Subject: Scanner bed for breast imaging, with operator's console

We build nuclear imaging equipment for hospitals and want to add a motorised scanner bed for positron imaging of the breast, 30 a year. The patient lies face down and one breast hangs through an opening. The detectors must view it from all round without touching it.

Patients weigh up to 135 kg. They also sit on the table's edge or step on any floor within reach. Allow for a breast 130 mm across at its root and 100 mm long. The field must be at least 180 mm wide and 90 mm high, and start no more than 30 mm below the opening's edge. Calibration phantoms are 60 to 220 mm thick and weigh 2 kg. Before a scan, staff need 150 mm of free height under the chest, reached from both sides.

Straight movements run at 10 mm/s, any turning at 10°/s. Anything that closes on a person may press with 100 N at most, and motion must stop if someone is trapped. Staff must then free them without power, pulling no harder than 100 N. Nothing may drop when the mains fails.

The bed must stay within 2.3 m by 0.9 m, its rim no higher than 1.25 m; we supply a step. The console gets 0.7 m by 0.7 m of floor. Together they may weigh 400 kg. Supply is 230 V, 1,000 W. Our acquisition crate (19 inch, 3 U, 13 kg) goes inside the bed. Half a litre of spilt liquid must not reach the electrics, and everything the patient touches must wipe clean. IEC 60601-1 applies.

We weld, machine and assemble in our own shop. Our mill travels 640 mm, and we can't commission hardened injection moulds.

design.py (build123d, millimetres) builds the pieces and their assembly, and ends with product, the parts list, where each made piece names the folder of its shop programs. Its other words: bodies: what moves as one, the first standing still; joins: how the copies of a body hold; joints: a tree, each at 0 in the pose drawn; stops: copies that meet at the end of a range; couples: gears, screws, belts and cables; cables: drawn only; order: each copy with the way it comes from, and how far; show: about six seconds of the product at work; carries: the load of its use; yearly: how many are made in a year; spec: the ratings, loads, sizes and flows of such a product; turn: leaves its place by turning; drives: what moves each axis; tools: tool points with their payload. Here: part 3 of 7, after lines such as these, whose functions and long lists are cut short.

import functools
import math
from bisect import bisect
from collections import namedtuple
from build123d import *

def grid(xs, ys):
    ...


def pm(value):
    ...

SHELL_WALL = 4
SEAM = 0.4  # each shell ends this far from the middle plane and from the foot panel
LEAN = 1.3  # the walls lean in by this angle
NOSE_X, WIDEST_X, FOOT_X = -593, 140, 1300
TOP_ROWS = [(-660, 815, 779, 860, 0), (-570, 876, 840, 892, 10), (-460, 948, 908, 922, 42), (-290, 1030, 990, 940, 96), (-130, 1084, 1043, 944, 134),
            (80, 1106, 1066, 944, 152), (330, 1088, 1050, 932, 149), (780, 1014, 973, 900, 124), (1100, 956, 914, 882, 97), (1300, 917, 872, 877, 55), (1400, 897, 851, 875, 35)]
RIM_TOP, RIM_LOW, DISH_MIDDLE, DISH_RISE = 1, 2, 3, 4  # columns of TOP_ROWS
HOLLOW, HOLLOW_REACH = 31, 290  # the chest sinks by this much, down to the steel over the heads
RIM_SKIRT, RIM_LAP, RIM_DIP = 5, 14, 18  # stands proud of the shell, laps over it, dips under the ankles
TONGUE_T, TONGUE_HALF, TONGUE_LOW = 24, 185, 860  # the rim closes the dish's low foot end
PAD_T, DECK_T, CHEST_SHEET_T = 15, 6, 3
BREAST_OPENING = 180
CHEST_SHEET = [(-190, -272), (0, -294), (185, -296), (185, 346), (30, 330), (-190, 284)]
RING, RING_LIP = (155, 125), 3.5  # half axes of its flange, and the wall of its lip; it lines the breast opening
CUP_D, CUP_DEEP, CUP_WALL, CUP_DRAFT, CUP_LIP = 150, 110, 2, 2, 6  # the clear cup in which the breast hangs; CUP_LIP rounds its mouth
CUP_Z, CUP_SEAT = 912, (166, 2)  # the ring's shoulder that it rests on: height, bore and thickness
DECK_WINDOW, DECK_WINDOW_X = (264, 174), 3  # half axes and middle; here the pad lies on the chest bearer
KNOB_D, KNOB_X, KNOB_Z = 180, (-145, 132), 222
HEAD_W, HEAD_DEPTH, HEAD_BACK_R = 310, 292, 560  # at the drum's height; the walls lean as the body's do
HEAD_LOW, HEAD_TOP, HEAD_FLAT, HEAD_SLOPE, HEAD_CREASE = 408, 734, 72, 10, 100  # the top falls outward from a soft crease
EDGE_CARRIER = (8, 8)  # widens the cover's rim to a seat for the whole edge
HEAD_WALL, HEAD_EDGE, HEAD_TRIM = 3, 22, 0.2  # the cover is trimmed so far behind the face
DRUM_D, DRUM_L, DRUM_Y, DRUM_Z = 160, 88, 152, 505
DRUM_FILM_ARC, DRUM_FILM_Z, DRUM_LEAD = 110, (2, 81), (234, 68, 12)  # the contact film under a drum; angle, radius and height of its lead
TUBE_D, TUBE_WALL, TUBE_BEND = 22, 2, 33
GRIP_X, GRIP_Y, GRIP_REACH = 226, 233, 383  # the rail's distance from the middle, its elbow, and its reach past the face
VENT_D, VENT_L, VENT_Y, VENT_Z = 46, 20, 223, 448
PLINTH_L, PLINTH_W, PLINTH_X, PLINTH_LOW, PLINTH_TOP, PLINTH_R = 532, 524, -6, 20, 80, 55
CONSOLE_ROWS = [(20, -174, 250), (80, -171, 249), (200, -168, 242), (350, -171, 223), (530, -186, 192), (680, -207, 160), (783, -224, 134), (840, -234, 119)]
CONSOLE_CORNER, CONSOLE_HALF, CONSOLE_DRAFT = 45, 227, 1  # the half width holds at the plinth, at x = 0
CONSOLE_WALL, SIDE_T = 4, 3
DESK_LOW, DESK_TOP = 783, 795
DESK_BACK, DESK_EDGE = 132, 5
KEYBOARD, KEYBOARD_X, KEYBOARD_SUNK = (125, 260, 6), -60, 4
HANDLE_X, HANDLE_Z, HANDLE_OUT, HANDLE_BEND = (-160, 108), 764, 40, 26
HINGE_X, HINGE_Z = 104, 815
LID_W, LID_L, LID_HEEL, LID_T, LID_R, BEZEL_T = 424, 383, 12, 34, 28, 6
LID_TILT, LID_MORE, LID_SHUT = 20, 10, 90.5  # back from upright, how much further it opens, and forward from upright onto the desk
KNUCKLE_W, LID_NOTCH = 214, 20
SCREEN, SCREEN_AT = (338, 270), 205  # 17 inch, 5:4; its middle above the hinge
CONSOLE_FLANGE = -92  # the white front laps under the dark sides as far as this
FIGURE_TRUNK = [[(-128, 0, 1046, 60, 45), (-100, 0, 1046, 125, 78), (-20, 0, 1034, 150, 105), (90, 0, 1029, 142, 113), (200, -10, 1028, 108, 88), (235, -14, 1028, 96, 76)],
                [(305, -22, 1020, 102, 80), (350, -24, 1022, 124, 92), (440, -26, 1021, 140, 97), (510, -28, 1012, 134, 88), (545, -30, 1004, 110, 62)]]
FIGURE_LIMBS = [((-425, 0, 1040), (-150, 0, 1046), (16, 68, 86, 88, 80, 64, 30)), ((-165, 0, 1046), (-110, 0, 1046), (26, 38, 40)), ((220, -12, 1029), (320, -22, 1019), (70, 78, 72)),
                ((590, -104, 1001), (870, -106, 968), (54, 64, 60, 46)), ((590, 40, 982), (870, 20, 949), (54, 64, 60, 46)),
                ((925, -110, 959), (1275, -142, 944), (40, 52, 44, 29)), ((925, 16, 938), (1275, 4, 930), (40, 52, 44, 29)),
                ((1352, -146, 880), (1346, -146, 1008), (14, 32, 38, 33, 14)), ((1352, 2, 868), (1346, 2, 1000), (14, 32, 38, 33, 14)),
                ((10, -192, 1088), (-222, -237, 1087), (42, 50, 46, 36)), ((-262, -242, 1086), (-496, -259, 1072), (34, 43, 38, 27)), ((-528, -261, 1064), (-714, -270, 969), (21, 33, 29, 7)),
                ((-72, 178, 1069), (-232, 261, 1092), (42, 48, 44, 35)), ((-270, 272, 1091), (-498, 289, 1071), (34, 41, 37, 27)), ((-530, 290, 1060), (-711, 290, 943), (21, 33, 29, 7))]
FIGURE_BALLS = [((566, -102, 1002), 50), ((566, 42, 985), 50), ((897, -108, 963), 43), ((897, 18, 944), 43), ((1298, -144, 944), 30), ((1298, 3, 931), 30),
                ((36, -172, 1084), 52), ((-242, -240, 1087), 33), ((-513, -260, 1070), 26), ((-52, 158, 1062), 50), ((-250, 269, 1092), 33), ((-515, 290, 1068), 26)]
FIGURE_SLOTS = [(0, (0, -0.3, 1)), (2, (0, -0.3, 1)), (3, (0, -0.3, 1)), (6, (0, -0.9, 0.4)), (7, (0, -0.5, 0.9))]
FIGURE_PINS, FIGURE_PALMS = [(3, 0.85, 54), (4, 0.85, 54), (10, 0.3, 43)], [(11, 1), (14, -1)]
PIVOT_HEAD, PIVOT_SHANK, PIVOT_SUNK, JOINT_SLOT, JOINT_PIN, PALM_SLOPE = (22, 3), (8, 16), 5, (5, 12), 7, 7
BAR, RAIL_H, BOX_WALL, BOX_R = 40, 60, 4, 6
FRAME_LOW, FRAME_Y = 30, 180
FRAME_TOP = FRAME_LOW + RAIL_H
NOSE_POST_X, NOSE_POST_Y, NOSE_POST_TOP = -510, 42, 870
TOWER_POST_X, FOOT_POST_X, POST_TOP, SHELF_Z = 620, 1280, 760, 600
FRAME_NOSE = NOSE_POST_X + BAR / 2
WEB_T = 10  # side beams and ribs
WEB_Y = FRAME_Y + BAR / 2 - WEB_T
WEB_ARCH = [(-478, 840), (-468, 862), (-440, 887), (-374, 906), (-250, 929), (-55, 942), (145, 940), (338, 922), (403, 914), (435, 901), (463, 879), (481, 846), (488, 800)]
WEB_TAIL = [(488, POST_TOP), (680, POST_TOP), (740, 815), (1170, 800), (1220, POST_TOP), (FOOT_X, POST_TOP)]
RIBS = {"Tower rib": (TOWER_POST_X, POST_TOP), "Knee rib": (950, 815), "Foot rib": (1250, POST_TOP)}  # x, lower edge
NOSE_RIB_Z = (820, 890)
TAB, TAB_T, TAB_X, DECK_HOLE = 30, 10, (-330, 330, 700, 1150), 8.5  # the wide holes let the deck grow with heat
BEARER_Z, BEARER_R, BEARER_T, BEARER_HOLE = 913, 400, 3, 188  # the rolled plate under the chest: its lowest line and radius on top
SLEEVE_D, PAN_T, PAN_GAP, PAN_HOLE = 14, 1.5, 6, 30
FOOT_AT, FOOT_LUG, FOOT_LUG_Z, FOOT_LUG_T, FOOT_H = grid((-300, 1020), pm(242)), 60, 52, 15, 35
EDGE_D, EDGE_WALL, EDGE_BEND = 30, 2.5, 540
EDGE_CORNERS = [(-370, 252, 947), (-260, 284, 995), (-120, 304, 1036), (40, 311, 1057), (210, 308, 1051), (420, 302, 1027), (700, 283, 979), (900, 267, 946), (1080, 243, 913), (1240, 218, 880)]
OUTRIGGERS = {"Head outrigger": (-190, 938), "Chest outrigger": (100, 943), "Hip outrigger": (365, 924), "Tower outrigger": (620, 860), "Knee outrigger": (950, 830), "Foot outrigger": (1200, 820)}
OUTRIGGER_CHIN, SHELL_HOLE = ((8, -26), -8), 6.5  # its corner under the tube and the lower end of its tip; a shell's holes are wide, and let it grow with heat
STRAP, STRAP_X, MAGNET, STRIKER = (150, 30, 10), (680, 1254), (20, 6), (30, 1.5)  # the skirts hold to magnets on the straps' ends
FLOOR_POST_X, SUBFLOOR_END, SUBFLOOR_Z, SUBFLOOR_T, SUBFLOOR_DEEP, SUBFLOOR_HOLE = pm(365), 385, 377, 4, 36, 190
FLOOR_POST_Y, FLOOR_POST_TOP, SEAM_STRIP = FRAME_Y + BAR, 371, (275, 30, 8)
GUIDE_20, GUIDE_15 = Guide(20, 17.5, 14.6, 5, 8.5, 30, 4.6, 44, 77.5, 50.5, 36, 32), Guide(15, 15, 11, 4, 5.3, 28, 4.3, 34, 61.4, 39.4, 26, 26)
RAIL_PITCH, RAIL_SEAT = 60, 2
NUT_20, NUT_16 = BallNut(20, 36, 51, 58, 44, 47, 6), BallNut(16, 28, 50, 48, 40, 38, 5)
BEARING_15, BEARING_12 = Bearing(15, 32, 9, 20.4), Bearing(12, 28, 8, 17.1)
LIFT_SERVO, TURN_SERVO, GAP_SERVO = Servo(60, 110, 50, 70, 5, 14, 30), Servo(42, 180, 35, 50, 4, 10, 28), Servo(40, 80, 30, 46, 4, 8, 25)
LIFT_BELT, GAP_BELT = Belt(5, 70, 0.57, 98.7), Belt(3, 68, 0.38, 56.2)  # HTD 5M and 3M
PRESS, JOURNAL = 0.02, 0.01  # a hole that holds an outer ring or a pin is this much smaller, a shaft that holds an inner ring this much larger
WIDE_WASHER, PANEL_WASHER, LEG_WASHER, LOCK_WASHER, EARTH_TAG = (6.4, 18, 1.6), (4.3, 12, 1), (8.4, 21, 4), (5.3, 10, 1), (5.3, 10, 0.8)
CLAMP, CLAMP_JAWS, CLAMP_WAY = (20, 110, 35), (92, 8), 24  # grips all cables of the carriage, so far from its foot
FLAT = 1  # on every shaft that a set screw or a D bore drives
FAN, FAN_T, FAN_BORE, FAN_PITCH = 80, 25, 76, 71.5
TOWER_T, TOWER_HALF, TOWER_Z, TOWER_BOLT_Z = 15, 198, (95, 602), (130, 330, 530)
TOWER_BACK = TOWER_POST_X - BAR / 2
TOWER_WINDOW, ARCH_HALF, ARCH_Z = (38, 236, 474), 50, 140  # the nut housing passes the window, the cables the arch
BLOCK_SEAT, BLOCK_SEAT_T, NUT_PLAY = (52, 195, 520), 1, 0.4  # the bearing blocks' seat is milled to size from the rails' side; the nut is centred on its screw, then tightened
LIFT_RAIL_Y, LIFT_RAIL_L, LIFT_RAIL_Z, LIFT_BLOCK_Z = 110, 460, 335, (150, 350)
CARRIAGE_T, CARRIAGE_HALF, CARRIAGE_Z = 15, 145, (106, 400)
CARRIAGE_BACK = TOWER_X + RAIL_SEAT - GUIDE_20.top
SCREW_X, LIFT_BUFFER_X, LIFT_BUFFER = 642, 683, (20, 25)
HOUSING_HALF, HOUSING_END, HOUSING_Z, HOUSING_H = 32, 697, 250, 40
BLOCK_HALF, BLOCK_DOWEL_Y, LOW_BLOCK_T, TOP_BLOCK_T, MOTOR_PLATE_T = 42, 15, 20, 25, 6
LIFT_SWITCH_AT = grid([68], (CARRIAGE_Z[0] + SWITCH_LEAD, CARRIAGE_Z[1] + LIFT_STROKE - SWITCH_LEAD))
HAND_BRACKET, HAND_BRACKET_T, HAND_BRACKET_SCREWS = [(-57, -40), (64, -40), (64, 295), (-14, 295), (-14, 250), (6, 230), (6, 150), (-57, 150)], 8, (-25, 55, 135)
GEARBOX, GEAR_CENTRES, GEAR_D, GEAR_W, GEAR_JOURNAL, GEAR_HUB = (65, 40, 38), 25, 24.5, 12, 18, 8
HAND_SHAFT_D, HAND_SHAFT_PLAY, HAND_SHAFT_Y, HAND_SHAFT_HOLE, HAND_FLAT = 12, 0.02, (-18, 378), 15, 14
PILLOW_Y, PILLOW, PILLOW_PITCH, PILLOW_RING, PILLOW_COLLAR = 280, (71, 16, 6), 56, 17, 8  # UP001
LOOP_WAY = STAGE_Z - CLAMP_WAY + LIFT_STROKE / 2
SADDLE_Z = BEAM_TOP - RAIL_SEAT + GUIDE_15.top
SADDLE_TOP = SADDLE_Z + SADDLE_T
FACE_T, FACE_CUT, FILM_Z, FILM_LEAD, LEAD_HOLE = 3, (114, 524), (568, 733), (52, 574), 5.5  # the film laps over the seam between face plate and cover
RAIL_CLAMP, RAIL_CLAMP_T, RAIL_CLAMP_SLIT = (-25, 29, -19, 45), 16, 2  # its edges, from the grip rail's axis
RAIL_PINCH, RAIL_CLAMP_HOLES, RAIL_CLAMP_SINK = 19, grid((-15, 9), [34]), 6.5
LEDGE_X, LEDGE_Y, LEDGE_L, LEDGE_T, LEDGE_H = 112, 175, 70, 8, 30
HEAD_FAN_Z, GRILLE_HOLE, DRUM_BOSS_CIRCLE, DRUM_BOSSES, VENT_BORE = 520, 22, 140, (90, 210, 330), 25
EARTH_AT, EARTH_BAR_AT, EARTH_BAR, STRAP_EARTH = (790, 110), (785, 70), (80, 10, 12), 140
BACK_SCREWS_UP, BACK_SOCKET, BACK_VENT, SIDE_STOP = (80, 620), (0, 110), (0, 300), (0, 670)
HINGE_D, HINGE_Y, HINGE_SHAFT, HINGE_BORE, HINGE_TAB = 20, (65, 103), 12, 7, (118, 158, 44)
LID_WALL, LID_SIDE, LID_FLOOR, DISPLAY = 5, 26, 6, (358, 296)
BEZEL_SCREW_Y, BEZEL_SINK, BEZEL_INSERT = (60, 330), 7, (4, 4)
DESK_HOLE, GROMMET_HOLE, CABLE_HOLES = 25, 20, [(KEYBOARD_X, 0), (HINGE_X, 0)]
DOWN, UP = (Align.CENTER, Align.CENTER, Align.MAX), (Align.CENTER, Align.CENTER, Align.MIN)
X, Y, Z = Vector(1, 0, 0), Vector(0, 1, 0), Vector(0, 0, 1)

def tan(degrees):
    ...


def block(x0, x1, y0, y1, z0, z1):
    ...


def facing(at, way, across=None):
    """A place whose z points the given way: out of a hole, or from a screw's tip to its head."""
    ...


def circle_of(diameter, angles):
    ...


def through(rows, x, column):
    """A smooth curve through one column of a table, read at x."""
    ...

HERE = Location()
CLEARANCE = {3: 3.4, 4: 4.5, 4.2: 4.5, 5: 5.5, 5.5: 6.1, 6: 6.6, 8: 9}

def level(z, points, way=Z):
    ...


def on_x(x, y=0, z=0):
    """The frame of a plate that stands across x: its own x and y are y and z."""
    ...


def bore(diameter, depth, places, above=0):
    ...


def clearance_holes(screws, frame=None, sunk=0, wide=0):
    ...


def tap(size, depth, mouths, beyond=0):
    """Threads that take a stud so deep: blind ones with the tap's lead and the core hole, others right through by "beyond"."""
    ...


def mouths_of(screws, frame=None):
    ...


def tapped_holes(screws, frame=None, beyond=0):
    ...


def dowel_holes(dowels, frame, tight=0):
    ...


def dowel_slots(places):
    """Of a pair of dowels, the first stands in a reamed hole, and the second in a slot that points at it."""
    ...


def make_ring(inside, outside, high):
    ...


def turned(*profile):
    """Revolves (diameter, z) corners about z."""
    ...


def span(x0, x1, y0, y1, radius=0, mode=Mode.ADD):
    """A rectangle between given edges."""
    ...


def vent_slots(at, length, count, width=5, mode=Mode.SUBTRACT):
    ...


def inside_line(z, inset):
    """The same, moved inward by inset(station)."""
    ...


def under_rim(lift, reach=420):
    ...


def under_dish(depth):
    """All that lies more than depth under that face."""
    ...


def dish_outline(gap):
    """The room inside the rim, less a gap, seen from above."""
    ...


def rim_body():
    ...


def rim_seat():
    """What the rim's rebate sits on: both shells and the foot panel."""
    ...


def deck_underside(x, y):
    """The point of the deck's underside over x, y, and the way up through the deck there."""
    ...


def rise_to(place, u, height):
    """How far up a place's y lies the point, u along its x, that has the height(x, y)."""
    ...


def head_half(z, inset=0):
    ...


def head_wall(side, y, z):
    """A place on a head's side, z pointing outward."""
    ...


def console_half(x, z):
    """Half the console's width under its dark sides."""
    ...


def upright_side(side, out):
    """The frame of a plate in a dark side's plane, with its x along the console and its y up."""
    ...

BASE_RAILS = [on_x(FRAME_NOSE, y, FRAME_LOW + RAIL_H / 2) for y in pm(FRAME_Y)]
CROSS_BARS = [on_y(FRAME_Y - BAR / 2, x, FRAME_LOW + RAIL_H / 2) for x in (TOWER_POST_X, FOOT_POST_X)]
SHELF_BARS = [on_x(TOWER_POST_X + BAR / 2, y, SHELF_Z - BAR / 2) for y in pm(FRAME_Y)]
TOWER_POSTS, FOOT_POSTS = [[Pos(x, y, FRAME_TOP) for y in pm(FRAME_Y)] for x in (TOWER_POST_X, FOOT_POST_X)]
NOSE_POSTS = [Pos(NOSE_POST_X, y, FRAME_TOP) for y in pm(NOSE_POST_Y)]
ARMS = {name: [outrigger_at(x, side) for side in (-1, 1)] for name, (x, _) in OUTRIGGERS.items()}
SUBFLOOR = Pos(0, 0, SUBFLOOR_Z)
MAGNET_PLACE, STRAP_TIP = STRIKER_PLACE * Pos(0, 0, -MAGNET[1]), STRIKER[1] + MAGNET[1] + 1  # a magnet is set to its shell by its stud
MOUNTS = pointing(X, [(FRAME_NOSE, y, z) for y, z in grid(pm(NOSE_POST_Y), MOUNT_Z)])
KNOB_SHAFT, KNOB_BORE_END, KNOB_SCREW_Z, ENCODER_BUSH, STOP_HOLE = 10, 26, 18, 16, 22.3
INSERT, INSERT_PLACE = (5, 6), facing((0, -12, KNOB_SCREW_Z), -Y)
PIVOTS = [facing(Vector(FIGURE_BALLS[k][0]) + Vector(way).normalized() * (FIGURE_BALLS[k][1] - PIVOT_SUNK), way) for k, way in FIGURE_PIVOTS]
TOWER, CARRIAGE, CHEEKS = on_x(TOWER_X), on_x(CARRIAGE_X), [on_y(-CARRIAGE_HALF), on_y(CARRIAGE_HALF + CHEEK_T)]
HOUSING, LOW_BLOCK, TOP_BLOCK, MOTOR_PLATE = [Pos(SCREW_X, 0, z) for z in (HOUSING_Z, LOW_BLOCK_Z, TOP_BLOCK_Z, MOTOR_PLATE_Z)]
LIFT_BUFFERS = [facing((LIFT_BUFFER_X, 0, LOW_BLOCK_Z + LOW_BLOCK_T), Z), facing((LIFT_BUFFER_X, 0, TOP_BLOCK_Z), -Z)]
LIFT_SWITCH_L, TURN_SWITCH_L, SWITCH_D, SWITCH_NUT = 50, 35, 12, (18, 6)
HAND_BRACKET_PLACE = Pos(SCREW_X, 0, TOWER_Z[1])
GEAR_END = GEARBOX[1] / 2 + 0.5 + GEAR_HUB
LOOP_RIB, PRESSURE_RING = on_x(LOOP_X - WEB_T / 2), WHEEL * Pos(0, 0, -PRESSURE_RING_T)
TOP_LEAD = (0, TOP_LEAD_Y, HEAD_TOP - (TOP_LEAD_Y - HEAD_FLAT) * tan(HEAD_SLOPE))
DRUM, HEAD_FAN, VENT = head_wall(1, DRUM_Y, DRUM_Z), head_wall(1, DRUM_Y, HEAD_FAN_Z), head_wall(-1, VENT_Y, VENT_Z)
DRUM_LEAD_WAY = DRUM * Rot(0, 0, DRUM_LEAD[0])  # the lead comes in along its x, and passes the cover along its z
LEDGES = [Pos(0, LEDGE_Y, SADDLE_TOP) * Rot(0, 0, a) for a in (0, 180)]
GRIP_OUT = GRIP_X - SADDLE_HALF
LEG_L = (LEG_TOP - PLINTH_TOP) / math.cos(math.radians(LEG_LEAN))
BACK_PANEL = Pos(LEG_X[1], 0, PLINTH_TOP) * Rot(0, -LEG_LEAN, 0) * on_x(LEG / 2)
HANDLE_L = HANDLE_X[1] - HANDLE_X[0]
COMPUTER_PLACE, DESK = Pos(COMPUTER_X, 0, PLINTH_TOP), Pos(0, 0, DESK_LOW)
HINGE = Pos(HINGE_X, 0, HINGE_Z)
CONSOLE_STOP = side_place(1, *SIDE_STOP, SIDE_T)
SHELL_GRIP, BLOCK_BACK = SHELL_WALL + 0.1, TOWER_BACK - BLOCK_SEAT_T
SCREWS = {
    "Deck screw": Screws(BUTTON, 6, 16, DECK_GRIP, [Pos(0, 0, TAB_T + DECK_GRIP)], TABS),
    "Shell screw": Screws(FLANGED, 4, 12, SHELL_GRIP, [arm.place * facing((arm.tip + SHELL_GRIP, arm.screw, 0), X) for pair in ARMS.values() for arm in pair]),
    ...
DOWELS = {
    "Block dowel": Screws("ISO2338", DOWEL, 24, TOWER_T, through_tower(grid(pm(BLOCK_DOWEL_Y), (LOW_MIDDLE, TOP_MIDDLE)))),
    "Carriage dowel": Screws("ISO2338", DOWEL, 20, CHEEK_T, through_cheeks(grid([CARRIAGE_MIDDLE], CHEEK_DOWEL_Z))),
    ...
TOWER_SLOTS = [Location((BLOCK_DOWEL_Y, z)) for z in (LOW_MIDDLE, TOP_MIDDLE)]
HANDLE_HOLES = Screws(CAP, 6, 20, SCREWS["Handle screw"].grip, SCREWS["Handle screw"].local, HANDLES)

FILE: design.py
def rim_tongue():
    """Hangs between the pad and the foot panel."""
    return block(FOOT_X - TONGUE_T, FOOT_X - SEAM, *pm(TONGUE_HALF), TONGUE_LOW, TONGUE_LOW + 50)


def make_rim():
    with BuildPart() as rim:
        add(rim_body())
        add(under_rim(0) - rim_tongue(), mode=Mode.SUBTRACT)
        add(rim_seat() - rim_tongue(), mode=Mode.SUBTRACT)
    return rim.part


def upright(outline):
    """All that lies over and under an outline, about the height of the dish."""
    return Solid.extrude(outline.face().moved(Pos(0, 0, 800)), Z * 400)


def oval(half_axes, x=0, more=0):
    return Face(Wire([Edge.make_ellipse(half_axes[0] + more, half_axes[1] + more, Plane((x, 0, 0)))]))


def over_bearer(depth=0):
    """All that lies over the chest bearer's top, or so far under it."""
    return Solid.make_cylinder(BEARER_R + depth, 2 * HOLLOW_REACH, Plane((-HOLLOW_REACH, 0, BEARER_Z + BEARER_R), Z, X))


def dish_layer(outline, top, bottom, opening):
    with BuildPart() as layer:
        with BuildSketch(Plane.XY.offset(800)):
            add(outline)
            add(opening, mode=Mode.SUBTRACT)
        extrude(amount=400)
        add(under_dish(top), mode=Mode.INTERSECT)
        add(bottom, mode=Mode.SUBTRACT)
    return layer.part


def make_deck():
    with BuildPart() as deck:
        add(dish_layer(dish_outline(2), PAD_T, under_dish(PAD_T + DECK_T), oval(DECK_WINDOW, DECK_WINDOW_X)))
        clearance_holes(SCREWS["Deck screw"], HERE, wide=DECK_HOLE)
    return deck.part


def make_pad():
    """Fills the deck's window, and thins toward the breast opening."""
    window = upright(oval(DECK_WINDOW, DECK_WINDOW_X, -1))
    with BuildPart() as pad:
        add(dish_layer(dish_outline(1), 0, under_dish(PAD_T) - window, oval(RING, more=1)))
        add(upright(oval(DECK_WINDOW, DECK_WINDOW_X, 1)) - over_bearer(), mode=Mode.SUBTRACT)
        for head in SCREWS["Deck screw"].places:  # room for the screws' heads
            add(Solid.make_cylinder(WIDE_WASHER[1] / 2 + 3, 60, Plane(head.position - Z * 30)) & under_dish(PAD_T - 5.5), mode=Mode.SUBTRACT)
    return pad.part


def make_opening_ring():
    """Lies on the chest bearer, flush with the pad; its lip covers the edge of the steel, and its shoulder bears the cup."""
    with BuildPart() as ring:
        add(upright(oval(RING)) & over_bearer())
        with BuildSketch(Plane.XY.offset(CUP_Z - CUP_SEAT[1])):
            Circle(BREAST_OPENING / 2 + RING_LIP)
        extrude(amount=100)
        add(under_dish(0), mode=Mode.INTERSECT)
        bore(BREAST_OPENING, 0, [Pos(0, 0, CUP_Z)], above=100)
        bore(CUP_SEAT[0], CUP_SEAT[1], [Pos(0, 0, CUP_Z)])
    return ring.part


def cup_body(inset):
    """The cup's outer form, less inset, with its dome up and a skirt as wide as the flange."""
    r, top, flange = CUP_D / 2 - inset, CUP_WALL + CUP_DEEP - inset, CUP_WALL - inset
    dome = (r - (top - flange) * tan(CUP_DRAFT)) / tan(45 - CUP_DRAFT / 2)
    side = Vector(dome, 0).rotate(Axis.Z, CUP_DRAFT) + Vector(0, top - dome)
    with BuildPart() as body:
        with BuildSketch(Plane.XZ):
            with BuildLine():
                FilletPolyline(side, (r, flange), (BREAST_OPENING / 2 - 0.5, flange), radius=CUP_LIP - CUP_WALL + inset)
                Polyline((BREAST_OPENING / 2 - 0.5, flange), (BREAST_OPENING / 2 - 0.5, -CUP_WALL), (0, -CUP_WALL), (0, top))
                RadiusArc((0, top), side, dome)
            make_face()
        revolve(axis=Axis.Z)
    return body.part


def make_breast_cup():
    """Keeps the breast on the axis and off the heads, and spills out of the bay; it lifts out to be cleaned"""
    with BuildPart() as cup:
        add(cup_body(0))
        add(cup_body(CUP_WALL), mode=Mode.SUBTRACT)
    return cup.part


def chest_outline():
    with BuildSketch() as outline:
        Polygon(*CHEST_SHEET, align=None)
        fillet(outline.vertices(), 6)
    return outline.sketch


def make_chest_sheet():
    return dish_layer(chest_outline(), -CHEST_SHEET_T, under_dish(0), Face(Wire.make_circle(BREAST_OPENING / 2)))


def make_knob():
    """A dished disc with a raised border and a grip bar that swells in the middle; z = 0 is its back edge."""
    r = KNOB_D / 2
    with BuildPart() as knob:
        with BuildSketch(Plane.XZ):
            with BuildLine():
                Polyline((0, 8), (r - 6, 5), (r - 5, 0), (r, 0), (r, 7))
                Spline((r, 7), (r - 4, 12), (r - 10, 13), (r - 15, 10))
                Spline((r - 15, 10), (r / 2, 12), (0, 13), tangents=[(-1, 0.07), (-1, 0)])
                Line((0, 13), (0, 8))
            make_face()
        revolve(axis=Axis.Z)
        for x, half, high in ((-72, 5, 6), (-50, 9, 14), (-24, 11, 20), (0, 15, 27), (24, 15, 27), (50, 11, 18), (72, 5, 6)):
            with BuildSketch(Plane.YZ.offset(x)):
                with BuildLine():
                    Spline((-half, 9), (-0.75 * half, 9 + 0.75 * high), (0, 9 + high), (0.75 * half, 9 + 0.75 * high), (half, 9))
                    Line((half, 9), (-half, 9))
                make_face()
        loft()
        with BuildSketch():  # takes the encoder's flatted shaft
            Circle(KNOB_SHAFT / 2 + 0.15)
            span(-KNOB_SHAFT, KNOB_SHAFT, -KNOB_SHAFT, FLAT - KNOB_SHAFT / 2 - 0.15, mode=Mode.SUBTRACT)
        extrude(amount=KNOB_BORE_END, mode=Mode.SUBTRACT)
        bore(*INSERT, [INSERT_PLACE], above=10)
        bore(CLEARANCE[4], 2 * INSERT[1], [INSERT_PLACE])
    return knob.part


# ---------------------------------------------------------------- Head covers
def over_head(inset, start):
    """The room over a head's top, seen from the side."""
    top, crease, end = HEAD_TOP - inset, HEAD_FLAT - inset * tan(HEAD_SLOPE / 2), HEAD_DEPTH + 5
    with BuildSketch(Plane.YZ) as room:
        with BuildLine():
            edge = FilletPolyline((start, top), (crease, top), (end, top - (end - crease) * tan(HEAD_SLOPE)), radius=HEAD_CREASE - inset)
            Polyline(edge @ 1, (end, HEAD_TOP + 20), (start, HEAD_TOP + 20), edge @ 0)
        make_face()
    return room.sketch


def head_body(inset, start, low):
    """The head's outer form, less inset: a box with a bowed back and a top that falls outward."""
    half = head_half(low, inset)
    back = HEAD_DEPTH + half - HEAD_W / 2
    with BuildPart() as body:
        with BuildSketch(Plane.XY.offset(low)):
            span(-half, half, start, 2 * back)
            with Locations((0, HEAD_DEPTH - HEAD_BACK_R)):
                Circle(HEAD_BACK_R + back - HEAD_DEPTH, mode=Mode.INTERSECT)
        extrude(amount=HEAD_TOP - low + 10, taper=LEAN)
        extrude(over_head(inset, start), amount=HEAD_W, both=True, mode=Mode.SUBTRACT)
        fillet([e for e in body.edges() if e.center().Y > 0 and e.center().Z > low + 1 and (abs(e.center().X) > half - 10 or e.center().Y > back - HEAD_EDGE)], HEAD_EDGE - inset)
    return body.part


def make_head_cover():
    """Open at the face and below."""
    with BuildPart() as cover:
        add(head_body(0, -20, HEAD_LOW))
        add(head_body(HEAD_WALL, -30, HEAD_LOW - 5), mode=Mode.SUBTRACT)
        split(bisect_by=Plane.XZ.offset(-HEAD_TRIM), keep=Keep.BOTTOM)
        bore(GRILLE_HOLE, HEAD_WALL + 1, [HEAD_FAN * Pos(*at) for at in [(0, 0), *circle_of(FAN_BORE - GRILLE_HOLE, range(30, 360, 60))]], above=1)
        bore(VENT_BORE, HEAD_WALL + 1, [VENT], above=1)
        bore(LEAD_HOLE, HEAD_WALL + 2, [Pos(TOP_LEAD), DRUM_LEAD_WAY * Pos(DRUM_LEAD[1], 0, 0)], above=2)
        bore(TUBE_D + 1, HEAD_WALL + 1, [head_wall(-1, GRIP_Y, DRUM_Z)], above=1)
        for name in ("Head fan screw", "Drum screw"):
            clearance_holes(SCREWS[name], HERE)
    return cover.part


def head_rim(z, inset, width):
    """A strip along a head's sides and back, from so far inside its outline at that height."""
    with BuildSketch() as rim:
        add(head_body(inset, -20, z).faces().sort_by(Axis.Z)[0].moved(Pos(0, 0, -z)))
        offset(amount=-width, mode=Mode.SUBTRACT)
        span(-HEAD_W, HEAD_W, -HEAD_DEPTH, 0, mode=Mode.SUBTRACT)
    return rim.sketch


def make_edge_carrier():
    """Bonded inside a head's cover, flush with its rim"""
    with BuildPart() as carrier:
        extrude(head_rim(HEAD_LOW + EDGE_CARRIER[1], HEAD_WALL, EDGE_CARRIER[0]), amount=EDGE_CARRIER[1], dir=Z)
    return carrier.part


def make_ledge():
    """Bonded inside a head's cover, and screwed under a side plate"""
    top, low = [head_half(SADDLE_TOP - drop, HEAD_WALL + 0.03) for drop in (0, LEDGE_H)]
    with BuildPart() as ledge:
        with BuildSketch(Plane.XZ):
            Polygon((LEDGE_X, 0), (LEDGE_X, -LEDGE_T), (top - 14, -LEDGE_T), (low - 4, -LEDGE_H), (low, -LEDGE_H), (top, 0), align=None)
        extrude(amount=LEDGE_L / 2, both=True)
        clearance_holes(SCREWS["Cover screw"], LEDGES[0])
    return ledge.part


def make_face_plate():
    right = [(head_half(z, HEAD_WALL + 0.6), z) for z in (SADDLE_TOP + 2, HEAD_TOP - HEAD_WALL - 0.6)]
    with BuildPart() as plate:
        with BuildSketch() as outline:
            Polygon(*right, *[(-x, z) for x, z in right[::-1]], align=None)
            fillet(outline.vertices().group_by(Axis.Y)[-1], HEAD_EDGE - HEAD_WALL)
            span(-FACE_CUT[0], FACE_CUT[0], SADDLE_Z, FACE_CUT[1], 3, mode=Mode.SUBTRACT)
            with Locations(FILM_LEAD):
                Circle(LEAD_HOLE / 2, mode=Mode.SUBTRACT)
        extrude(amount=FACE_T)
    return plate.part


def make_drum():
    """The fan's cowl; a tube through it takes the other head's grip rail."""
    tube = DRUM.inverse() * facing((GRIP_X, DRUM_Y, DRUM_Z), Y)
    with BuildPart() as drum:
        Cylinder(DRUM_D / 2, DRUM_L, align=UP)
        fillet(drum.edges().sort_by(Axis.Z)[-1], 6)
        outside = drum.part
        Cylinder(DRUM_D / 2 - HEAD_WALL, DRUM_L - 4, align=UP, mode=Mode.SUBTRACT)
        with Locations(tube):
            Cylinder(TUBE_D / 2 + 4.5, DRUM_D)
        with Locations(*circle_of(DRUM_BOSS_CIRCLE, DRUM_BOSSES)):
            Cylinder(8, 20, align=UP)
        add(outside, mode=Mode.INTERSECT)
        bore(TUBE_D + 3, DRUM_D, [tube], above=DRUM_D)
        with BuildSketch(Plane.XY.offset(DRUM_L)):  # air comes in by the lower half of its end
            vent_slots((0, -39), 84, 4, mode=Mode.ADD)
        extrude(amount=-5, mode=Mode.SUBTRACT)
        bore(LEAD_HOLE, HEAD_WALL + 1, [Rot(0, 0, DRUM_LEAD[0]) * facing((DRUM_D / 2, 0, DRUM_LEAD[2]), X)], above=1)
        tapped_holes(SCREWS["Drum screw"])
    return drum.part


def make_vent_cap():
    with BuildPart() as cap:
        spigot = VENT_BORE - 0.4
        turned((spigot - 5, -HEAD_WALL), (spigot, -HEAD_WALL), (spigot, 0), (VENT_D, 0), (VENT_D, VENT_L - 2), (VENT_D - 4, VENT_L), (0, VENT_L),
               (0, VENT_L - 3), (VENT_D - 6, VENT_L - 3), (VENT_D - 6, 3), (spigot - 5, 3))
        with BuildSketch(Plane.XZ.offset(-VENT_D / 2)):  # air leaves downward
            vent_slots((0, VENT_L / 2), 22, 2, 4, Mode.ADD)
        extrude(amount=10, mode=Mode.SUBTRACT)
    return cap.part


def make_grip_rail():
    """Leaves one side of its head and runs into the other head's drum."""
    with BuildPart() as rail:
        with BuildLine() as path:
            FilletPolyline((0, 0), (GRIP_OUT, 0), (GRIP_OUT, GRIP_Y + GRIP_REACH), radius=TUBE_BEND)
        with BuildSketch(Plane.YZ):
            Circle(TUBE_D / 2)
            Circle(TUBE_D / 2 - TUBE_WALL, mode=Mode.SUBTRACT)
        sweep(path=path.line)
    return rail.part


def make_rail_clamp():
    """Slit, and drawn shut on the grip rail once that runs free in the other head's drum"""
    with BuildPart() as clamp:
        with BuildSketch():
            span(*RAIL_CLAMP, 3)
            Circle(TUBE_D / 2 + 0.05, mode=Mode.SUBTRACT)
            span(0, RAIL_CLAMP[1], *pm(RAIL_CLAMP_SLIT / 2), mode=Mode.SUBTRACT)
        extrude(amount=RAIL_CLAMP_T)
        bore(CLEARANCE[8], -RAIL_CLAMP[2], SCREWS["Grip screw"].local)
        tapped_holes(SCREWS["Grip screw"])
        clearance_holes(SCREWS["Rail clamp screw"], sunk=RAIL_CLAMP_SINK)
    return clamp.part


# ---------------------------------------------------------------- Console covers
def console_section(z, inset, back):
    lean = (through(CONSOLE_ROWS, z + 1, 1) - through(CONSOLE_ROWS, z - 1, 1)) / 2
    front = through(CONSOLE_ROWS, z, 1) + inset * math.hypot(1, lean)
    corners = [(back, -console_half(back, z) + inset, z), (front, -console_half(front, z) + inset, z), (front, console_half(front, z) - inset, z), (back, console_half(back, z) - inset, z)]
    face = Face(Wire.make_polygon(corners))
    return face.fillet_2d(CONSOLE_CORNER - inset, face.vertices().sort_by(Axis.X)[:2]).outer_wire()


@functools.cache
def console_body(inset):
    return Solid.make_loft([console_section(z, inset, CONSOLE_FLANGE + 12 + inset) for z in range(40 - inset, 830, 78)])


def plinth_body(inset, low):
    with BuildPart() as body:
        with BuildSketch(Plane.XY.offset(low)):
            RectangleRounded(PLINTH_L - 2 * inset - 2 * (low - PLINTH_LOW) * tan(4), PLINTH_W - 2 * inset - 2 * (low - PLINTH_LOW) * tan(4), PLINTH_R - inset - (low - PLINTH_LOW) * tan(4))
        extrude(amount=PLINTH_TOP - inset - low, taper=4)
        fillet(body.edges().group_by(Axis.Z)[-1], 16 - inset)
    return body.part


def make_plinth():
    with BuildPart() as plinth:
        with Locations((PLINTH_X, 0)):
            add(plinth_body(0, PLINTH_LOW))
            add(plinth_body(CONSOLE_WALL, PLINTH_LOW - 5), mode=Mode.SUBTRACT)
        clearance_holes(SCREWS["Leg screw"], HERE, wide=LEG_WASHER[1] + 1)  # the legs stand on steel washers
        for name in ("Cabinet lug screw", "Computer screw"):
            clearance_holes(SCREWS[name], HERE)
    return plinth.part


def make_console_front():
    with BuildPart() as front:
        add(console_body(0))
        add(block(-300, CONSOLE_FLANGE, -300, 300, PLINTH_TOP + 0.5, DESK_LOW - 0.5), mode=Mode.INTERSECT)
        add(console_body(CONSOLE_WALL), mode=Mode.SUBTRACT)
        clearance_holes(HANDLE_HOLES, HERE)
    return front.part


def make_console_side():
    plane = Plane(upright_side(-1, 0))
    low, high = PLINTH_TOP + 0.2, DESK_LOW - 0.3

    def edge(column, shift):
        zs = [low + (high - low) * k / 8 for k in range(9)]
        return [tuple(plane.to_local_coords(Vector(x, -console_half(x, z), z)))[:2] for z in zs for x in [through(CONSOLE_ROWS, z, column) + shift]]

    front, back = edge(1, CONSOLE_CORNER), edge(2, 0)
    with BuildPart() as side:
        with BuildSketch():
            with BuildLine():
                Spline(*front)
                Spline(*back)
                Line(front[0], back[0])
                Line(front[-1], back[-1])
            make_face()
        extrude(amount=SIDE_T)
        clearance_holes(HANDLE_HOLES, plane.location)
    return side.part


def make_stop_side():
    """The far side, with the stop button within the operator's reach"""
    with BuildPart() as side:
        add(make_console_side())
        bore(STOP_HOLE, SIDE_T + 1, [upright_side(1, 0).inverse() * CONSOLE_STOP], above=1)
    return side.part


def make_console_back():
    def corner(up):
        at = (BACK_PANEL * Pos(0, up, 0)).position
        return console_half(at.X, at.Z) - 1, up

    low, high = corner(-1), corner(LEG_L - 2)
    with BuildPart() as back:
        with BuildSketch():
            Polygon((-low[0], low[1]), low, high, (-high[0], high[1]), align=None)
            with Locations(BACK_SOCKET):
                Circle(STOP_HOLE / 2, mode=Mode.SUBTRACT)
            vent_slots(BACK_VENT, 150, 8)
        extrude(amount=SIDE_T)
        clearance_holes(SCREWS["Back screw"])
    return back.part


def make_packer():
    """Fills the gap between channel and side where the front's flange doesn't reach"""
    return make_ring(CLEARANCE[6], 20, CONSOLE_WALL)


def make_desk():
    outline = Face(console_section(DESK_LOW, -SIDE_T, DESK_BACK)).moved(Pos(0, 0, -DESK_LOW))
    with BuildPart() as desk:
        with BuildSketch() as top:
            add(outline)
            fillet(top.vertices().group_by(Axis.X)[-1], 10)
        extrude(amount=DESK_TOP - DESK_LOW, dir=Z)
        fillet(desk.edges().group_by(Axis.Z)[-1], DESK_EDGE)
        with BuildSketch(Plane.XY.offset(DESK_TOP - DESK_LOW)), Locations((KEYBOARD_X, 0)):
            RectangleRounded(KEYBOARD[0] + 0.6, KEYBOARD[1] + 0.6, 6.3)
        extrude(amount=-KEYBOARD_SUNK, mode=Mode.SUBTRACT)
        bore(DESK_HOLE, 0, level(0, CABLE_HOLES), above=20)  # for cables
        bore(13, 1, SCREWS["Channel screw"].seen_from(DESK), above=4)
        bore(INSERT[0], INSERT[1] + 1, mouths_of(SCREWS["Desk screw"], DESK))
        clearance_holes(SCREWS["Hinge screw"], DESK)
    return desk.part


def make_handle():
    with BuildPart() as handle:
        with BuildLine(Plane.XZ) as path:
            FilletPolyline((-HANDLE_L / 2, 0), (-HANDLE_L / 2, HANDLE_OUT), (HANDLE_L / 2, HANDLE_OUT), (HANDLE_L / 2, 0), radius=HANDLE_BEND)
        with BuildSketch(), Locations((-HANDLE_L / 2, 0)):
            Circle(TUBE_D / 2)
        sweep(path=path.line)
        tapped_holes(HANDLE_HOLES)
    return handle.part


def make_knuckle():
    """Holds both hinges, and stops the lid with its shoulder; x runs along their axis, y up."""
    r, foot = LID_T / 2, DESK_TOP - HINGE_Z
    face = [(LID_NOTCH - 1.5, 0), (LID_NOTCH, 6.3), (LID_NOTCH, 8.3)]  # relieved at its root, so that it bears on its outer edge
    shoulder = [tuple(Vector(*p).rotate(Axis.Z, LID_TILT + LID_MORE))[:2] for p in face]
    with BuildPart() as knuckle:
        with BuildSketch(Plane.YZ):
            Circle(r)
            span(foot, 0, -r, r)
        extrude(amount=KNUCKLE_W / 2, both=True)
        with BuildSketch(Plane.YZ):
            Polygon((0, 0), *shoulder, (foot, shoulder[-1][1]), (foot, 0), align=None)
        extrude(amount=KNUCKLE_W / 2 - 6, both=True)
        bore(HINGE_D + 0.3, 0, [facing((side * HINGE_Y[0], 0, 0), X * side) for side in (-1, 1)], above=KNUCKLE_W)
        add(block(-HINGE_Y[0] - 1, HINGE_Y[0] + 1, -6, 6, -6, 6), mode=Mode.SUBTRACT)
        add(block(8 - HINGE_Y[0], HINGE_Y[0] - 8, foot, 10, 6 - r, r - 6), mode=Mode.SUBTRACT)
        clearance_holes(SCREWS["Hinge screw"], HINGE * on_x(0))
    return knuckle.part


def lid_outline(half=LID_W / 2):
    with BuildSketch() as outline:
        span(-half, half, -LID_HEEL, LID_L - LID_HEEL, LID_R)
        span(-KNUCKLE_W / 2 - 1, KNUCKLE_W / 2 + 1, -2 * LID_HEEL, LID_NOTCH, 4.5, mode=Mode.SUBTRACT)
        fillet([v for v in outline.vertices().group_by(Axis.Y)[0] if abs(v.X) < KNUCKLE_W / 2 + 2], 9.5)
    return outline.sketch


def make_lid():
    front, floor = BEZEL_T - LID_T / 2, LID_T / 2 - LID_FLOOR
    with BuildPart() as lid:
        with BuildSketch(Plane.XY.offset(front)):
            add(lid_outline())
        extrude(amount=LID_T - BEZEL_T)
        fillet(lid.edges().group_by(Axis.Z)[-1], 8)
        with BuildSketch(Plane.XY.offset(front)):
            add(lid_outline(LID_W / 2 - LID_SIDE + LID_WALL))
            offset(amount=-LID_WALL)
        extrude(amount=floor - front, mode=Mode.SUBTRACT)
        with BuildSketch(Plane.XY.offset(front)):  # the hinges' shafts lie in these slots
            span(KNUCKLE_W / 2, HINGE_TAB[0] + 5, -LID_HEEL + LID_WALL, LID_HEEL - LID_WALL)
            mirror(about=Plane.YZ)
        extrude(amount=HINGE_SHAFT / 2 + 1 - front, mode=Mode.SUBTRACT)
        for name in ("Lid screw", "Display screw"):
            clearance_holes(SCREWS[name])
        clearance_holes(SCREWS["Bezel screw"], sunk=BEZEL_SINK + 1)
    return lid.part


def make_bezel():
    with BuildPart() as bezel:
        with BuildSketch(Plane.XY.offset(-LID_T / 2)):
            add(lid_outline())
        extrude(amount=BEZEL_T)
        fillet(bezel.edges().group_by(Axis.Z)[0], 4)
        with BuildSketch(), Locations((0, SCREEN_AT)):
            RectangleRounded(*SCREEN, 4.5)
        extrude(amount=-LID_T, mode=Mode.SUBTRACT)
        bore(BEZEL_INSERT[0], BEZEL_INSERT[1] + 0.6, mouths_of(SCREWS["Bezel screw"]))
    return bezel.part


def make_patient():
    with BuildPart() as figure:
        for rows in FIGURE_TRUNK:
            for x, y, z, wide, high in rows:
                with BuildSketch(Plane.YZ.offset(x)):
                    with Locations((y, z)):
                        Ellipse(wide, high)
            loft()
        for a, b, radii in FIGURE_LIMBS:
            length = math.dist(a, b)
            with BuildSketch(Plane(facing(a, Vector(b) - Vector(a)) * Plane.XZ.location)):
                with BuildLine():
                    side = Spline([(r, length * k / (len(radii) - 1)) for k, r in enumerate(radii)])
                    Polyline(side @ 1, (0, length), (0, 0), side @ 0)
                make_face()
            revolve(axis=Axis(a, Vector(b) - Vector(a)))
        for at, r in FIGURE_BALLS:
            with Locations(at):
                Sphere(r)
        bore(PIVOT_HEAD[0] + 2, 0, PIVOTS, above=2 * PIVOT_SUNK)
        bore(*PIVOT_SHANK, PIVOTS)
        for k, way in FIGURE_SLOTS:
            at, r = FIGURE_BALLS[k]
            with Locations(facing(Vector(at) + Vector(way).normalized() * (r - JOINT_SLOT[1]), way, X)):
                Box(r, JOINT_SLOT[0], 2 * JOINT_SLOT[1], align=UP, mode=Mode.SUBTRACT)
        for k, share, r in FIGURE_PINS:
            a, b, way = *map(Vector, FIGURE_LIMBS[k][:2]), Z.rotate(Axis.X, 30)
            bore(JOINT_PIN, PIVOT_SUNK, [facing(a + (b - a) * share + way * r, way)], above=PIVOT_SUNK)
        for k, side in FIGURE_PALMS:
            a, b = map(Vector, FIGURE_LIMBS[k][:2])
            bore(2 * (b - a).length, 0, [facing(b, Y * side + (b - a).normalized() * tan(PALM_SLOPE))], above=PIVOT_SHANK[1] * 2)
    return figure.part


def make_pivot_screw():
    with BuildPart() as screw:
        Cylinder(PIVOT_HEAD[0] / 2, PIVOT_HEAD[1], align=UP)
        fillet(screw.edges().sort_by(Axis.Z)[-1], PIVOT_HEAD[1] / 2)
        with Locations((0, 0, PIVOT_HEAD[1] / 2)):
            Box(PIVOT_HEAD[0], 2, PIVOT_HEAD[1], align=UP, mode=Mode.SUBTRACT)
        Cylinder(PIVOT_SHANK[0] / 2, PIVOT_SHANK[1] - 1, align=DOWN)
    return screw.part


# ---------------------------------------------------------------- Frame: welded from box sections and laser-cut plate
def box_section(high):
    with BuildSketch() as section:
        RectangleRounded(BAR, high, BOX_R)
        RectangleRounded(BAR - 2 * BOX_WALL, high - 2 * BOX_WALL, BOX_R - BOX_WALL, mode=Mode.SUBTRACT)
    return section.sketch


def make_base_rail():
    with BuildPart() as rail:
        extrude(box_section(RAIL_H), amount=FOOT_X - FRAME_NOSE)
        tapped_holes(SCREWS["Tray screw"], BASE_RAILS[0], beyond=1)
    return rail.part


def make_nose_bar():
    with BuildPart() as bar:
        extrude(box_section(RAIL_H), amount=2 * FRAME_Y + BAR)
    return bar.part


def make_cross_bar():
    with BuildPart() as bar:
        extrude(box_section(RAIL_H), amount=2 * FRAME_Y - BAR)
        tapped_holes(SCREWS["Clamp screw"], CROSS_BARS[0], beyond=1)
    return bar.part


def make_nose_post():
    with BuildPart() as post:
        extrude(box_section(BAR), amount=NOSE_POST_TOP - FRAME_TOP)
        tap(4, BOX_WALL, [NOSE_POSTS[0].inverse() * mount for mount in MOUNTS], beyond=1)
    return post.part


def make_tower_post():
    with BuildPart() as post:
        extrude(box_section(BAR), amount=POST_TOP - FRAME_TOP)
        bore(SLEEVE_D, TOWER_T + BAR + 1, SCREWS["Tower bolt"].seen_from(TOWER_POSTS[0]))
    return post.part

def make_sleeve():
    """Keeps a tower bolt from crushing its post; the welds at its ends are sunk and dressed flush"""
    return make_ring(CLEARANCE[8], SLEEVE_D, BAR)


def make_foot_post():
    with BuildPart() as post:
        extrude(box_section(BAR), amount=POST_TOP - FRAME_TOP)
        tapped_holes(SCREWS["Panel screw"], FOOT_POSTS[0], beyond=1)
    return post.part


def make_floor_post():
    with BuildPart() as post:
        extrude(box_section(BAR), amount=FLOOR_POST_TOP - FRAME_LOW)
        tapped_holes(SCREWS["Subfloor screw"], beyond=1)
    return post.part


SUBFLOOR_HALF = FLOOR_POST_Y + BAR / 2 + SUBFLOOR_T


def make_subfloor():
    """Bears the bay's floor, which people lean and step on, and keeps it off the carriage."""
    with BuildPart() as subfloor:
        extrude(Plane.YZ * channel_section(SUBFLOOR_HALF, SUBFLOOR_DEEP, SUBFLOOR_T, 1.5 * SUBFLOOR_T), amount=SUBFLOOR_END, both=True)  # S700MC cracks in a tighter fold
        bore(SUBFLOOR_HOLE, 1, [HERE], above=SUBFLOOR_T + 1)
        clearance_holes(SCREWS["Subfloor screw"], SUBFLOOR)
    return subfloor.part


def make_shelf_bar():
    with BuildPart() as bar:
        extrude(box_section(BAR), amount=FOOT_POST_X - TOWER_POST_X - BAR)
        tapped_holes(SCREWS["Tray screw"], SHELF_BARS[0], beyond=1)
    return bar.part


def make_side_beam():
    """Bridges the bay between its roof and the deck."""
    xs = [FRAME_NOSE, -420, -330, -260, -190, -110, 0, 110, 190, 260, 330, 550, 780, 1000, 1170, FOOT_X]
    top = [(x, min(deck_underside(x, WEB_Y)[0].Z - 1.5, through(TOP_ROWS, x, RIM_LOW) + RIM_LAP - 6)) for x in xs]
    with BuildPart() as beam:
        with BuildSketch():
            with BuildLine():
                Spline(*top)
                Spline(*WEB_ARCH)
                Polyline(WEB_ARCH[-1], *WEB_TAIL, top[-1])
                Polyline(top[0], (FRAME_NOSE, WEB_ARCH[0][1]), WEB_ARCH[0])
            make_face()
        extrude(amount=WEB_T)
    return beam.part


def make_nose_rib():
    with BuildPart() as rib:
        with BuildSketch():
            span(-WEB_Y, WEB_Y, *NOSE_RIB_Z)
        extrude(amount=WEB_T)
    return rib.part


def make_loop_rib():
    """Stands between the base rails, under the carriage, and bears the clamp of the service loop."""
    half, top = FRAME_Y - BAR / 2, LOOP_WAY - CLAMP_WAY
    right = [(half, FRAME_LOW), (half, FRAME_LOW + BAR), (CLAMP[1] / 2 + 5, FRAME_LOW + BAR), (CLAMP[1] / 2 + 5, top)]
    with BuildPart() as rib:
        with BuildSketch():
            Polygon(*right, *[(-y, z) for y, z in right[::-1]], align=None)
            span(*pm(CLAMP[1] / 2 - 20), FRAME_LOW + BAR, top - 25, 10, mode=Mode.SUBTRACT)
        extrude(amount=WEB_T)
        tapped_holes(SCREWS["Clamp screw"], LOOP_RIB)
    return rib.part


def deck_rib(x, low):
    """Stands between the side beams and bears the deck."""
    top = [(WEB_Y * k / 4, deck_underside(x + WEB_T / 2, WEB_Y * k / 4)[0].Z - 0.5) for k in range(-4, 5)]
    with BuildPart() as rib:
        with BuildSketch():
            with BuildLine():
                Spline(*top)
                Polyline(top[0], (-WEB_Y, low), (WEB_Y, low), top[-1])
            make_face()
        extrude(amount=WEB_T)
    return rib.part


def make_tower_rib():
    return deck_rib(*RIBS["Tower rib"])


def make_knee_rib():
    return deck_rib(*RIBS["Knee rib"])


def make_foot_rib():
    return deck_rib(*RIBS["Foot rib"])


def edge_corners(side):
    return [Vector(x, side * y, z) for x, y, z in EDGE_CORNERS]


def edge_tube(side):
    """Bears the table's edge, on which the patient sits and climbs."""
    corners = edge_corners(side)
    with BuildPart() as tube:
        with BuildLine() as path:
            FilletPolyline(*corners, radius=EDGE_BEND)
        with BuildSketch(Plane(corners[0], z_dir=corners[1] - corners[0])):
            Circle(EDGE_D / 2)
            Circle(EDGE_D / 2 - EDGE_WALL, mode=Mode.SUBTRACT)
        sweep(path=path.line)
    return tube.part


def make_near_edge_tube():
    return edge_tube(-1)


def make_far_edge_tube():
    return edge_tube(1)


def make_outrigger(name):
    """Reaches from the side beam to the shell under the deck, and cradles the edge tube."""
    arm, (chin, tip_low) = ARMS[name][1], OUTRIGGER_CHIN
    plane, crown = Plane(arm.place), arm.screw + RIM_LAP / 2 - 1

    def on_beam(height):
        u = v = 0
        for _ in range(4):
            u = (WEB_Y + WEB_T + WEB_T / 2 * abs(plane.z_dir.Y) - plane.origin.Y - v * plane.y_dir.Y) / plane.x_dir.Y
            v = rise_to(arm.place, u, height)
        return u, v

    under_deck = lambda x, y: deck_underside(x, y)[0].Z - 1.5
    low, high = on_beam(lambda x, y: OUTRIGGERS[name][1]), on_beam(under_deck)
    top = [high, *[(u, rise_to(arm.place, u, under_deck)) for u in (high[0] / 2 - EDGE_D / 6, -EDGE_D / 3)]]
    with BuildPart() as outrigger:
        with BuildSketch():
            with BuildLine():
                ThreePointArc(*top)
                Polyline(high, low, chin, (arm.tip, tip_low), (arm.tip, crown), (0, crown), top[-1])
            make_face()
            with Locations((0, EDGE_D + 0.3)):
                SlotCenterToCenter(2 * EDGE_D, EDGE_D + 0.6, rotation=90, mode=Mode.SUBTRACT)
        extrude(amount=WEB_T / 2, both=True)
        tapped_holes(SCREWS["Shell screw"], arm.place, beyond=EDGE_D / 2)
    return outrigger.part


BEARER_RISE = math.degrees(math.asin(WEB_Y / (BEARER_R + BEARER_T)))  # its lower edges meet the side beams


def make_chest_bearer():
    """Table and roof of the bay in one, so that the heads come close under the chest; z = 0 is the lowest line of its top."""
    with BuildLine(Plane.YZ.offset(-HOLLOW_REACH)) as top:
        CenterArc((0, BEARER_R), BEARER_R, 270 - BEARER_RISE, 2 * BEARER_RISE)
    face = Face.extrude(top.edge(), X * 2 * HOLLOW_REACH) - Solid.make_cylinder(BEARER_HOLE / 2, 100, Plane.XY.offset(-10))
    with BuildPart() as plate:
        thicken(face, BEARER_T, normal_override=-Z)
    return plate.part


def make_floor_pan():
    """Closes the underside against fingers and dust, and catches drips."""
    near = [(point.X, point.Y) for point in inside_line(FRAME_LOW, lambda station: SHELL_WALL + PAN_GAP)]
    nose, corner = (near[0][0], 0), (FOOT_X - 1, near[-1][1] + 15)
    with BuildPart() as pan:
        with BuildSketch():
            with BuildLine():
                Spline(nose, *near[1:])
                Polyline(near[-1], corner, (corner[0], 0), nose)
            make_face()
            mirror(about=Plane.XZ)
            with Locations(*FOOT_AT):
                Circle(PAN_HOLE / 2, mode=Mode.SUBTRACT)
        extrude(amount=PAN_T, dir=Z)
    return pan.part


def make_deck_tab():
    with BuildPart() as tab:
        Box(TAB, TAB, TAB_T, align=UP)
        tapped_holes(SCREWS["Deck screw"], beyond=TAB_T)
    return tab.part


def make_foot_lug():
    """Its y points away from the rail, from the foot's axis."""
    with BuildPart() as lug:
        with BuildSketch() as outline:
            span(-FOOT_LUG / 2, FOOT_LUG / 2, FRAME_Y + BAR / 2 - FOOT_AT[1][1], FOOT_LUG / 2)
            fillet(outline.vertices().group_by(Axis.Y)[-1], 15)
            Circle(8, mode=Mode.SUBTRACT)  # M16
        extrude(amount=FOOT_LUG_T)
    return lug.part


def make_strap():
    with BuildPart() as strap:
        with BuildSketch():
            span(STRAP_TIP, STRAP_TIP + STRAP[0], *pm(STRAP[1] / 2), 3)
        extrude(amount=STRAP[2])
        tap(4, BUFFER_STUD + 2, [MAGNET_PLACE])
        tap(5, STRAP[2], [Pos(STRAP_EARTH, 0, STRAP[2])], beyond=1)  # one of them takes the frame's earth wire
    return strap.part


# ---------------------------------------------------------------- Lift
def make_tower_plate():
    with BuildPart() as tower:
        with BuildSketch():
            span(-TOWER_HALF, TOWER_HALF, *TOWER_Z, 5)
            span(-TOWER_WINDOW[0], *TOWER_WINDOW, 9, mode=Mode.SUBTRACT)
            span(-ARCH_HALF, ARCH_HALF, 0, ARCH_Z, 20, mode=Mode.SUBTRACT)
            with Locations(*LIFT_SWITCH_AT):
                Circle(SWITCH_D / 2, mode=Mode.SUBTRACT)  # M12 x 1
            dowel_slots(TOWER_SLOTS)
        extrude(amount=TOWER_T)
        with BuildSketch(), Locations(*grid(pm(LIFT_RAIL_Y), [LIFT_RAIL_Z])):
            Rectangle(GUIDE_20.width + 0.1, 2 * LIFT_RAIL_L)
        extrude(amount=RAIL_SEAT, mode=Mode.SUBTRACT)
        with BuildSketch(Plane.XY.offset(TOWER_T)):
            span(-BLOCK_SEAT[0], *BLOCK_SEAT, 9)
        extrude(amount=-BLOCK_SEAT_T, mode=Mode.SUBTRACT)
        tapped_holes(SCREWS["Lift rail screw"], TOWER, beyond=5)
        tapped_holes(SCREWS["Hand bracket screw"], TOWER)
        for name in ("Tower bolt", "Bearing block screw"):
            clearance_holes(SCREWS[name], TOWER)
        dowel_holes(DOWELS["Block dowel"], TOWER)
    return tower.part


def make_carriage_plate():
    with BuildPart() as plate:
        with BuildSketch():
            span(-CARRIAGE_HALF, CARRIAGE_HALF, *CARRIAGE_Z)
            span(-ARCH_HALF, ARCH_HALF, 0, ARCH_Z, 20, mode=Mode.SUBTRACT)
        extrude(amount=CARRIAGE_T)
        with BuildSketch(Plane.XY.offset(CARRIAGE_T)):  # keys the nut housing
            span(-2 * CARRIAGE_HALF, 2 * CARRIAGE_HALF, HOUSING_Z - 0.05, HOUSING_Z + HOUSING_H + 0.05)
        extrude(amount=-RAIL_SEAT, mode=Mode.SUBTRACT)
        for name in ("Lift block screw", "Housing screw"):
            clearance_holes(SCREWS[name], CARRIAGE)
        tapped_holes(SCREWS["Carriage screw"], CARRIAGE)
        dowel_holes(DOWELS["Carriage dowel"], CARRIAGE, PRESS)
    return plate.part


def seat(diameter, depth, place):
    """A bore with a lead-in, for a bearing or a pilot."""
    bore(diameter, depth, [place])
    with Locations(place):
        Cone(diameter / 2, diameter / 2 + 0.5, 0.5, align=DOWN, mode=Mode.SUBTRACT)


def make_nut_housing():
    with BuildPart() as housing:
        with BuildSketch() as outline:
            span(CARRIAGE_BACK - RAIL_SEAT - SCREW_X, HOUSING_END - SCREW_X, *pm(HOUSING_HALF))
            fillet(outline.vertices().group_by(Axis.X)[-1], 10)
        extrude(amount=HOUSING_H)
        seat(NUT_20.body + NUT_PLAY, HOUSING_H, Rot(180, 0, 0))
        for name in ("Lift nut screw", "Housing screw"):
            tapped_holes(SCREWS[name], HOUSING)
    return housing.part


LOW_SEAT, TOP_SEAT = (BEARING_15.outside, BEARING_15.width + 1), (BEARING_15.outside, 2 * BEARING_15.width)


def bearing_block(place, thickness, seat_size, screws):
    with BuildPart() as body:
        with BuildSketch() as outline:
            span(BLOCK_BACK - SCREW_X, HOUSING_END - SCREW_X, *pm(BLOCK_HALF))
            fillet(outline.vertices().group_by(Axis.X)[-1], 10)
            Circle(BEARING_15.outside / 2 - 3, mode=Mode.SUBTRACT)
        extrude(amount=thickness)
        seat(*seat_size, Pos(0, 0, thickness))
        for name in ("Bearing block screw", screws):
            tapped_holes(SCREWS[name], place)
        tap(6, BUFFER_STUD, [place.inverse() * buffer for buffer in LIFT_BUFFERS])
        dowel_holes(DOWELS["Block dowel"], place, PRESS)
    return body.part


def make_low_block():
    """The floating bearing slides in its seat; it holds the brake below it."""
    return bearing_block(LOW_BLOCK, LOW_BLOCK_T, LOW_SEAT, "Brake screw")


def make_top_block():
    """The lift screw hangs from two angular contact bearings in it."""
    return bearing_block(TOP_BLOCK, TOP_BLOCK_T, TOP_SEAT, "Motor plate screw")


def make_motor_plate():
    """Caps the bearings; its slots let the motor tighten the belt."""
    with BuildPart() as plate:
        with BuildSketch():
            span(TOWER_BACK + 4 - SCREW_X, LIFT_BELT.centres + 38, *pm(BLOCK_HALF), 6)
            Circle(BEARING_15.outside / 2 - 2.5, mode=Mode.SUBTRACT)
            with Locations((LIFT_BELT.centres - 0.5, 0)):
                SlotCenterToCenter(3, LIFT_SERVO.pilot + 0.5, mode=Mode.SUBTRACT)
                with Locations(*circle_of(LIFT_SERVO.circle, range(45, 360, 90))):
                    SlotCenterToCenter(3, CLEARANCE[LIFT_SERVO.bolt], mode=Mode.SUBTRACT)
        extrude(amount=MOTOR_PLATE_T)
        clearance_holes(SCREWS["Motor plate screw"])
    return plate.part


def make_hand_bracket():
    """Lies on the tower's top edge and reaches round the far post; the gearbox is centred on the lift screw, then tightened."""
    with BuildPart() as bracket:
        with BuildSketch() as outline:
            Polygon(*HAND_BRACKET, align=None)
            fillet(outline.vertices(), 5)
            Circle(HAND_SHAFT_HOLE / 2, mode=Mode.SUBTRACT)
        extrude(amount=HAND_BRACKET_T)
        for name in ("Hand bracket screw", "Gearbox screw"):
            clearance_holes(SCREWS[name], HAND_BRACKET_PLACE)
        tapped_holes(SCREWS["Pillow screw"], HAND_BRACKET_PLACE, beyond=1)
    return bracket.part


GEAR_SCREW_Z, PILLOW_SCREW_Z = GEAR_END - GEAR_HUB / 2, -(PILLOW[1] + PILLOW_COLLAR) / 2 - 1
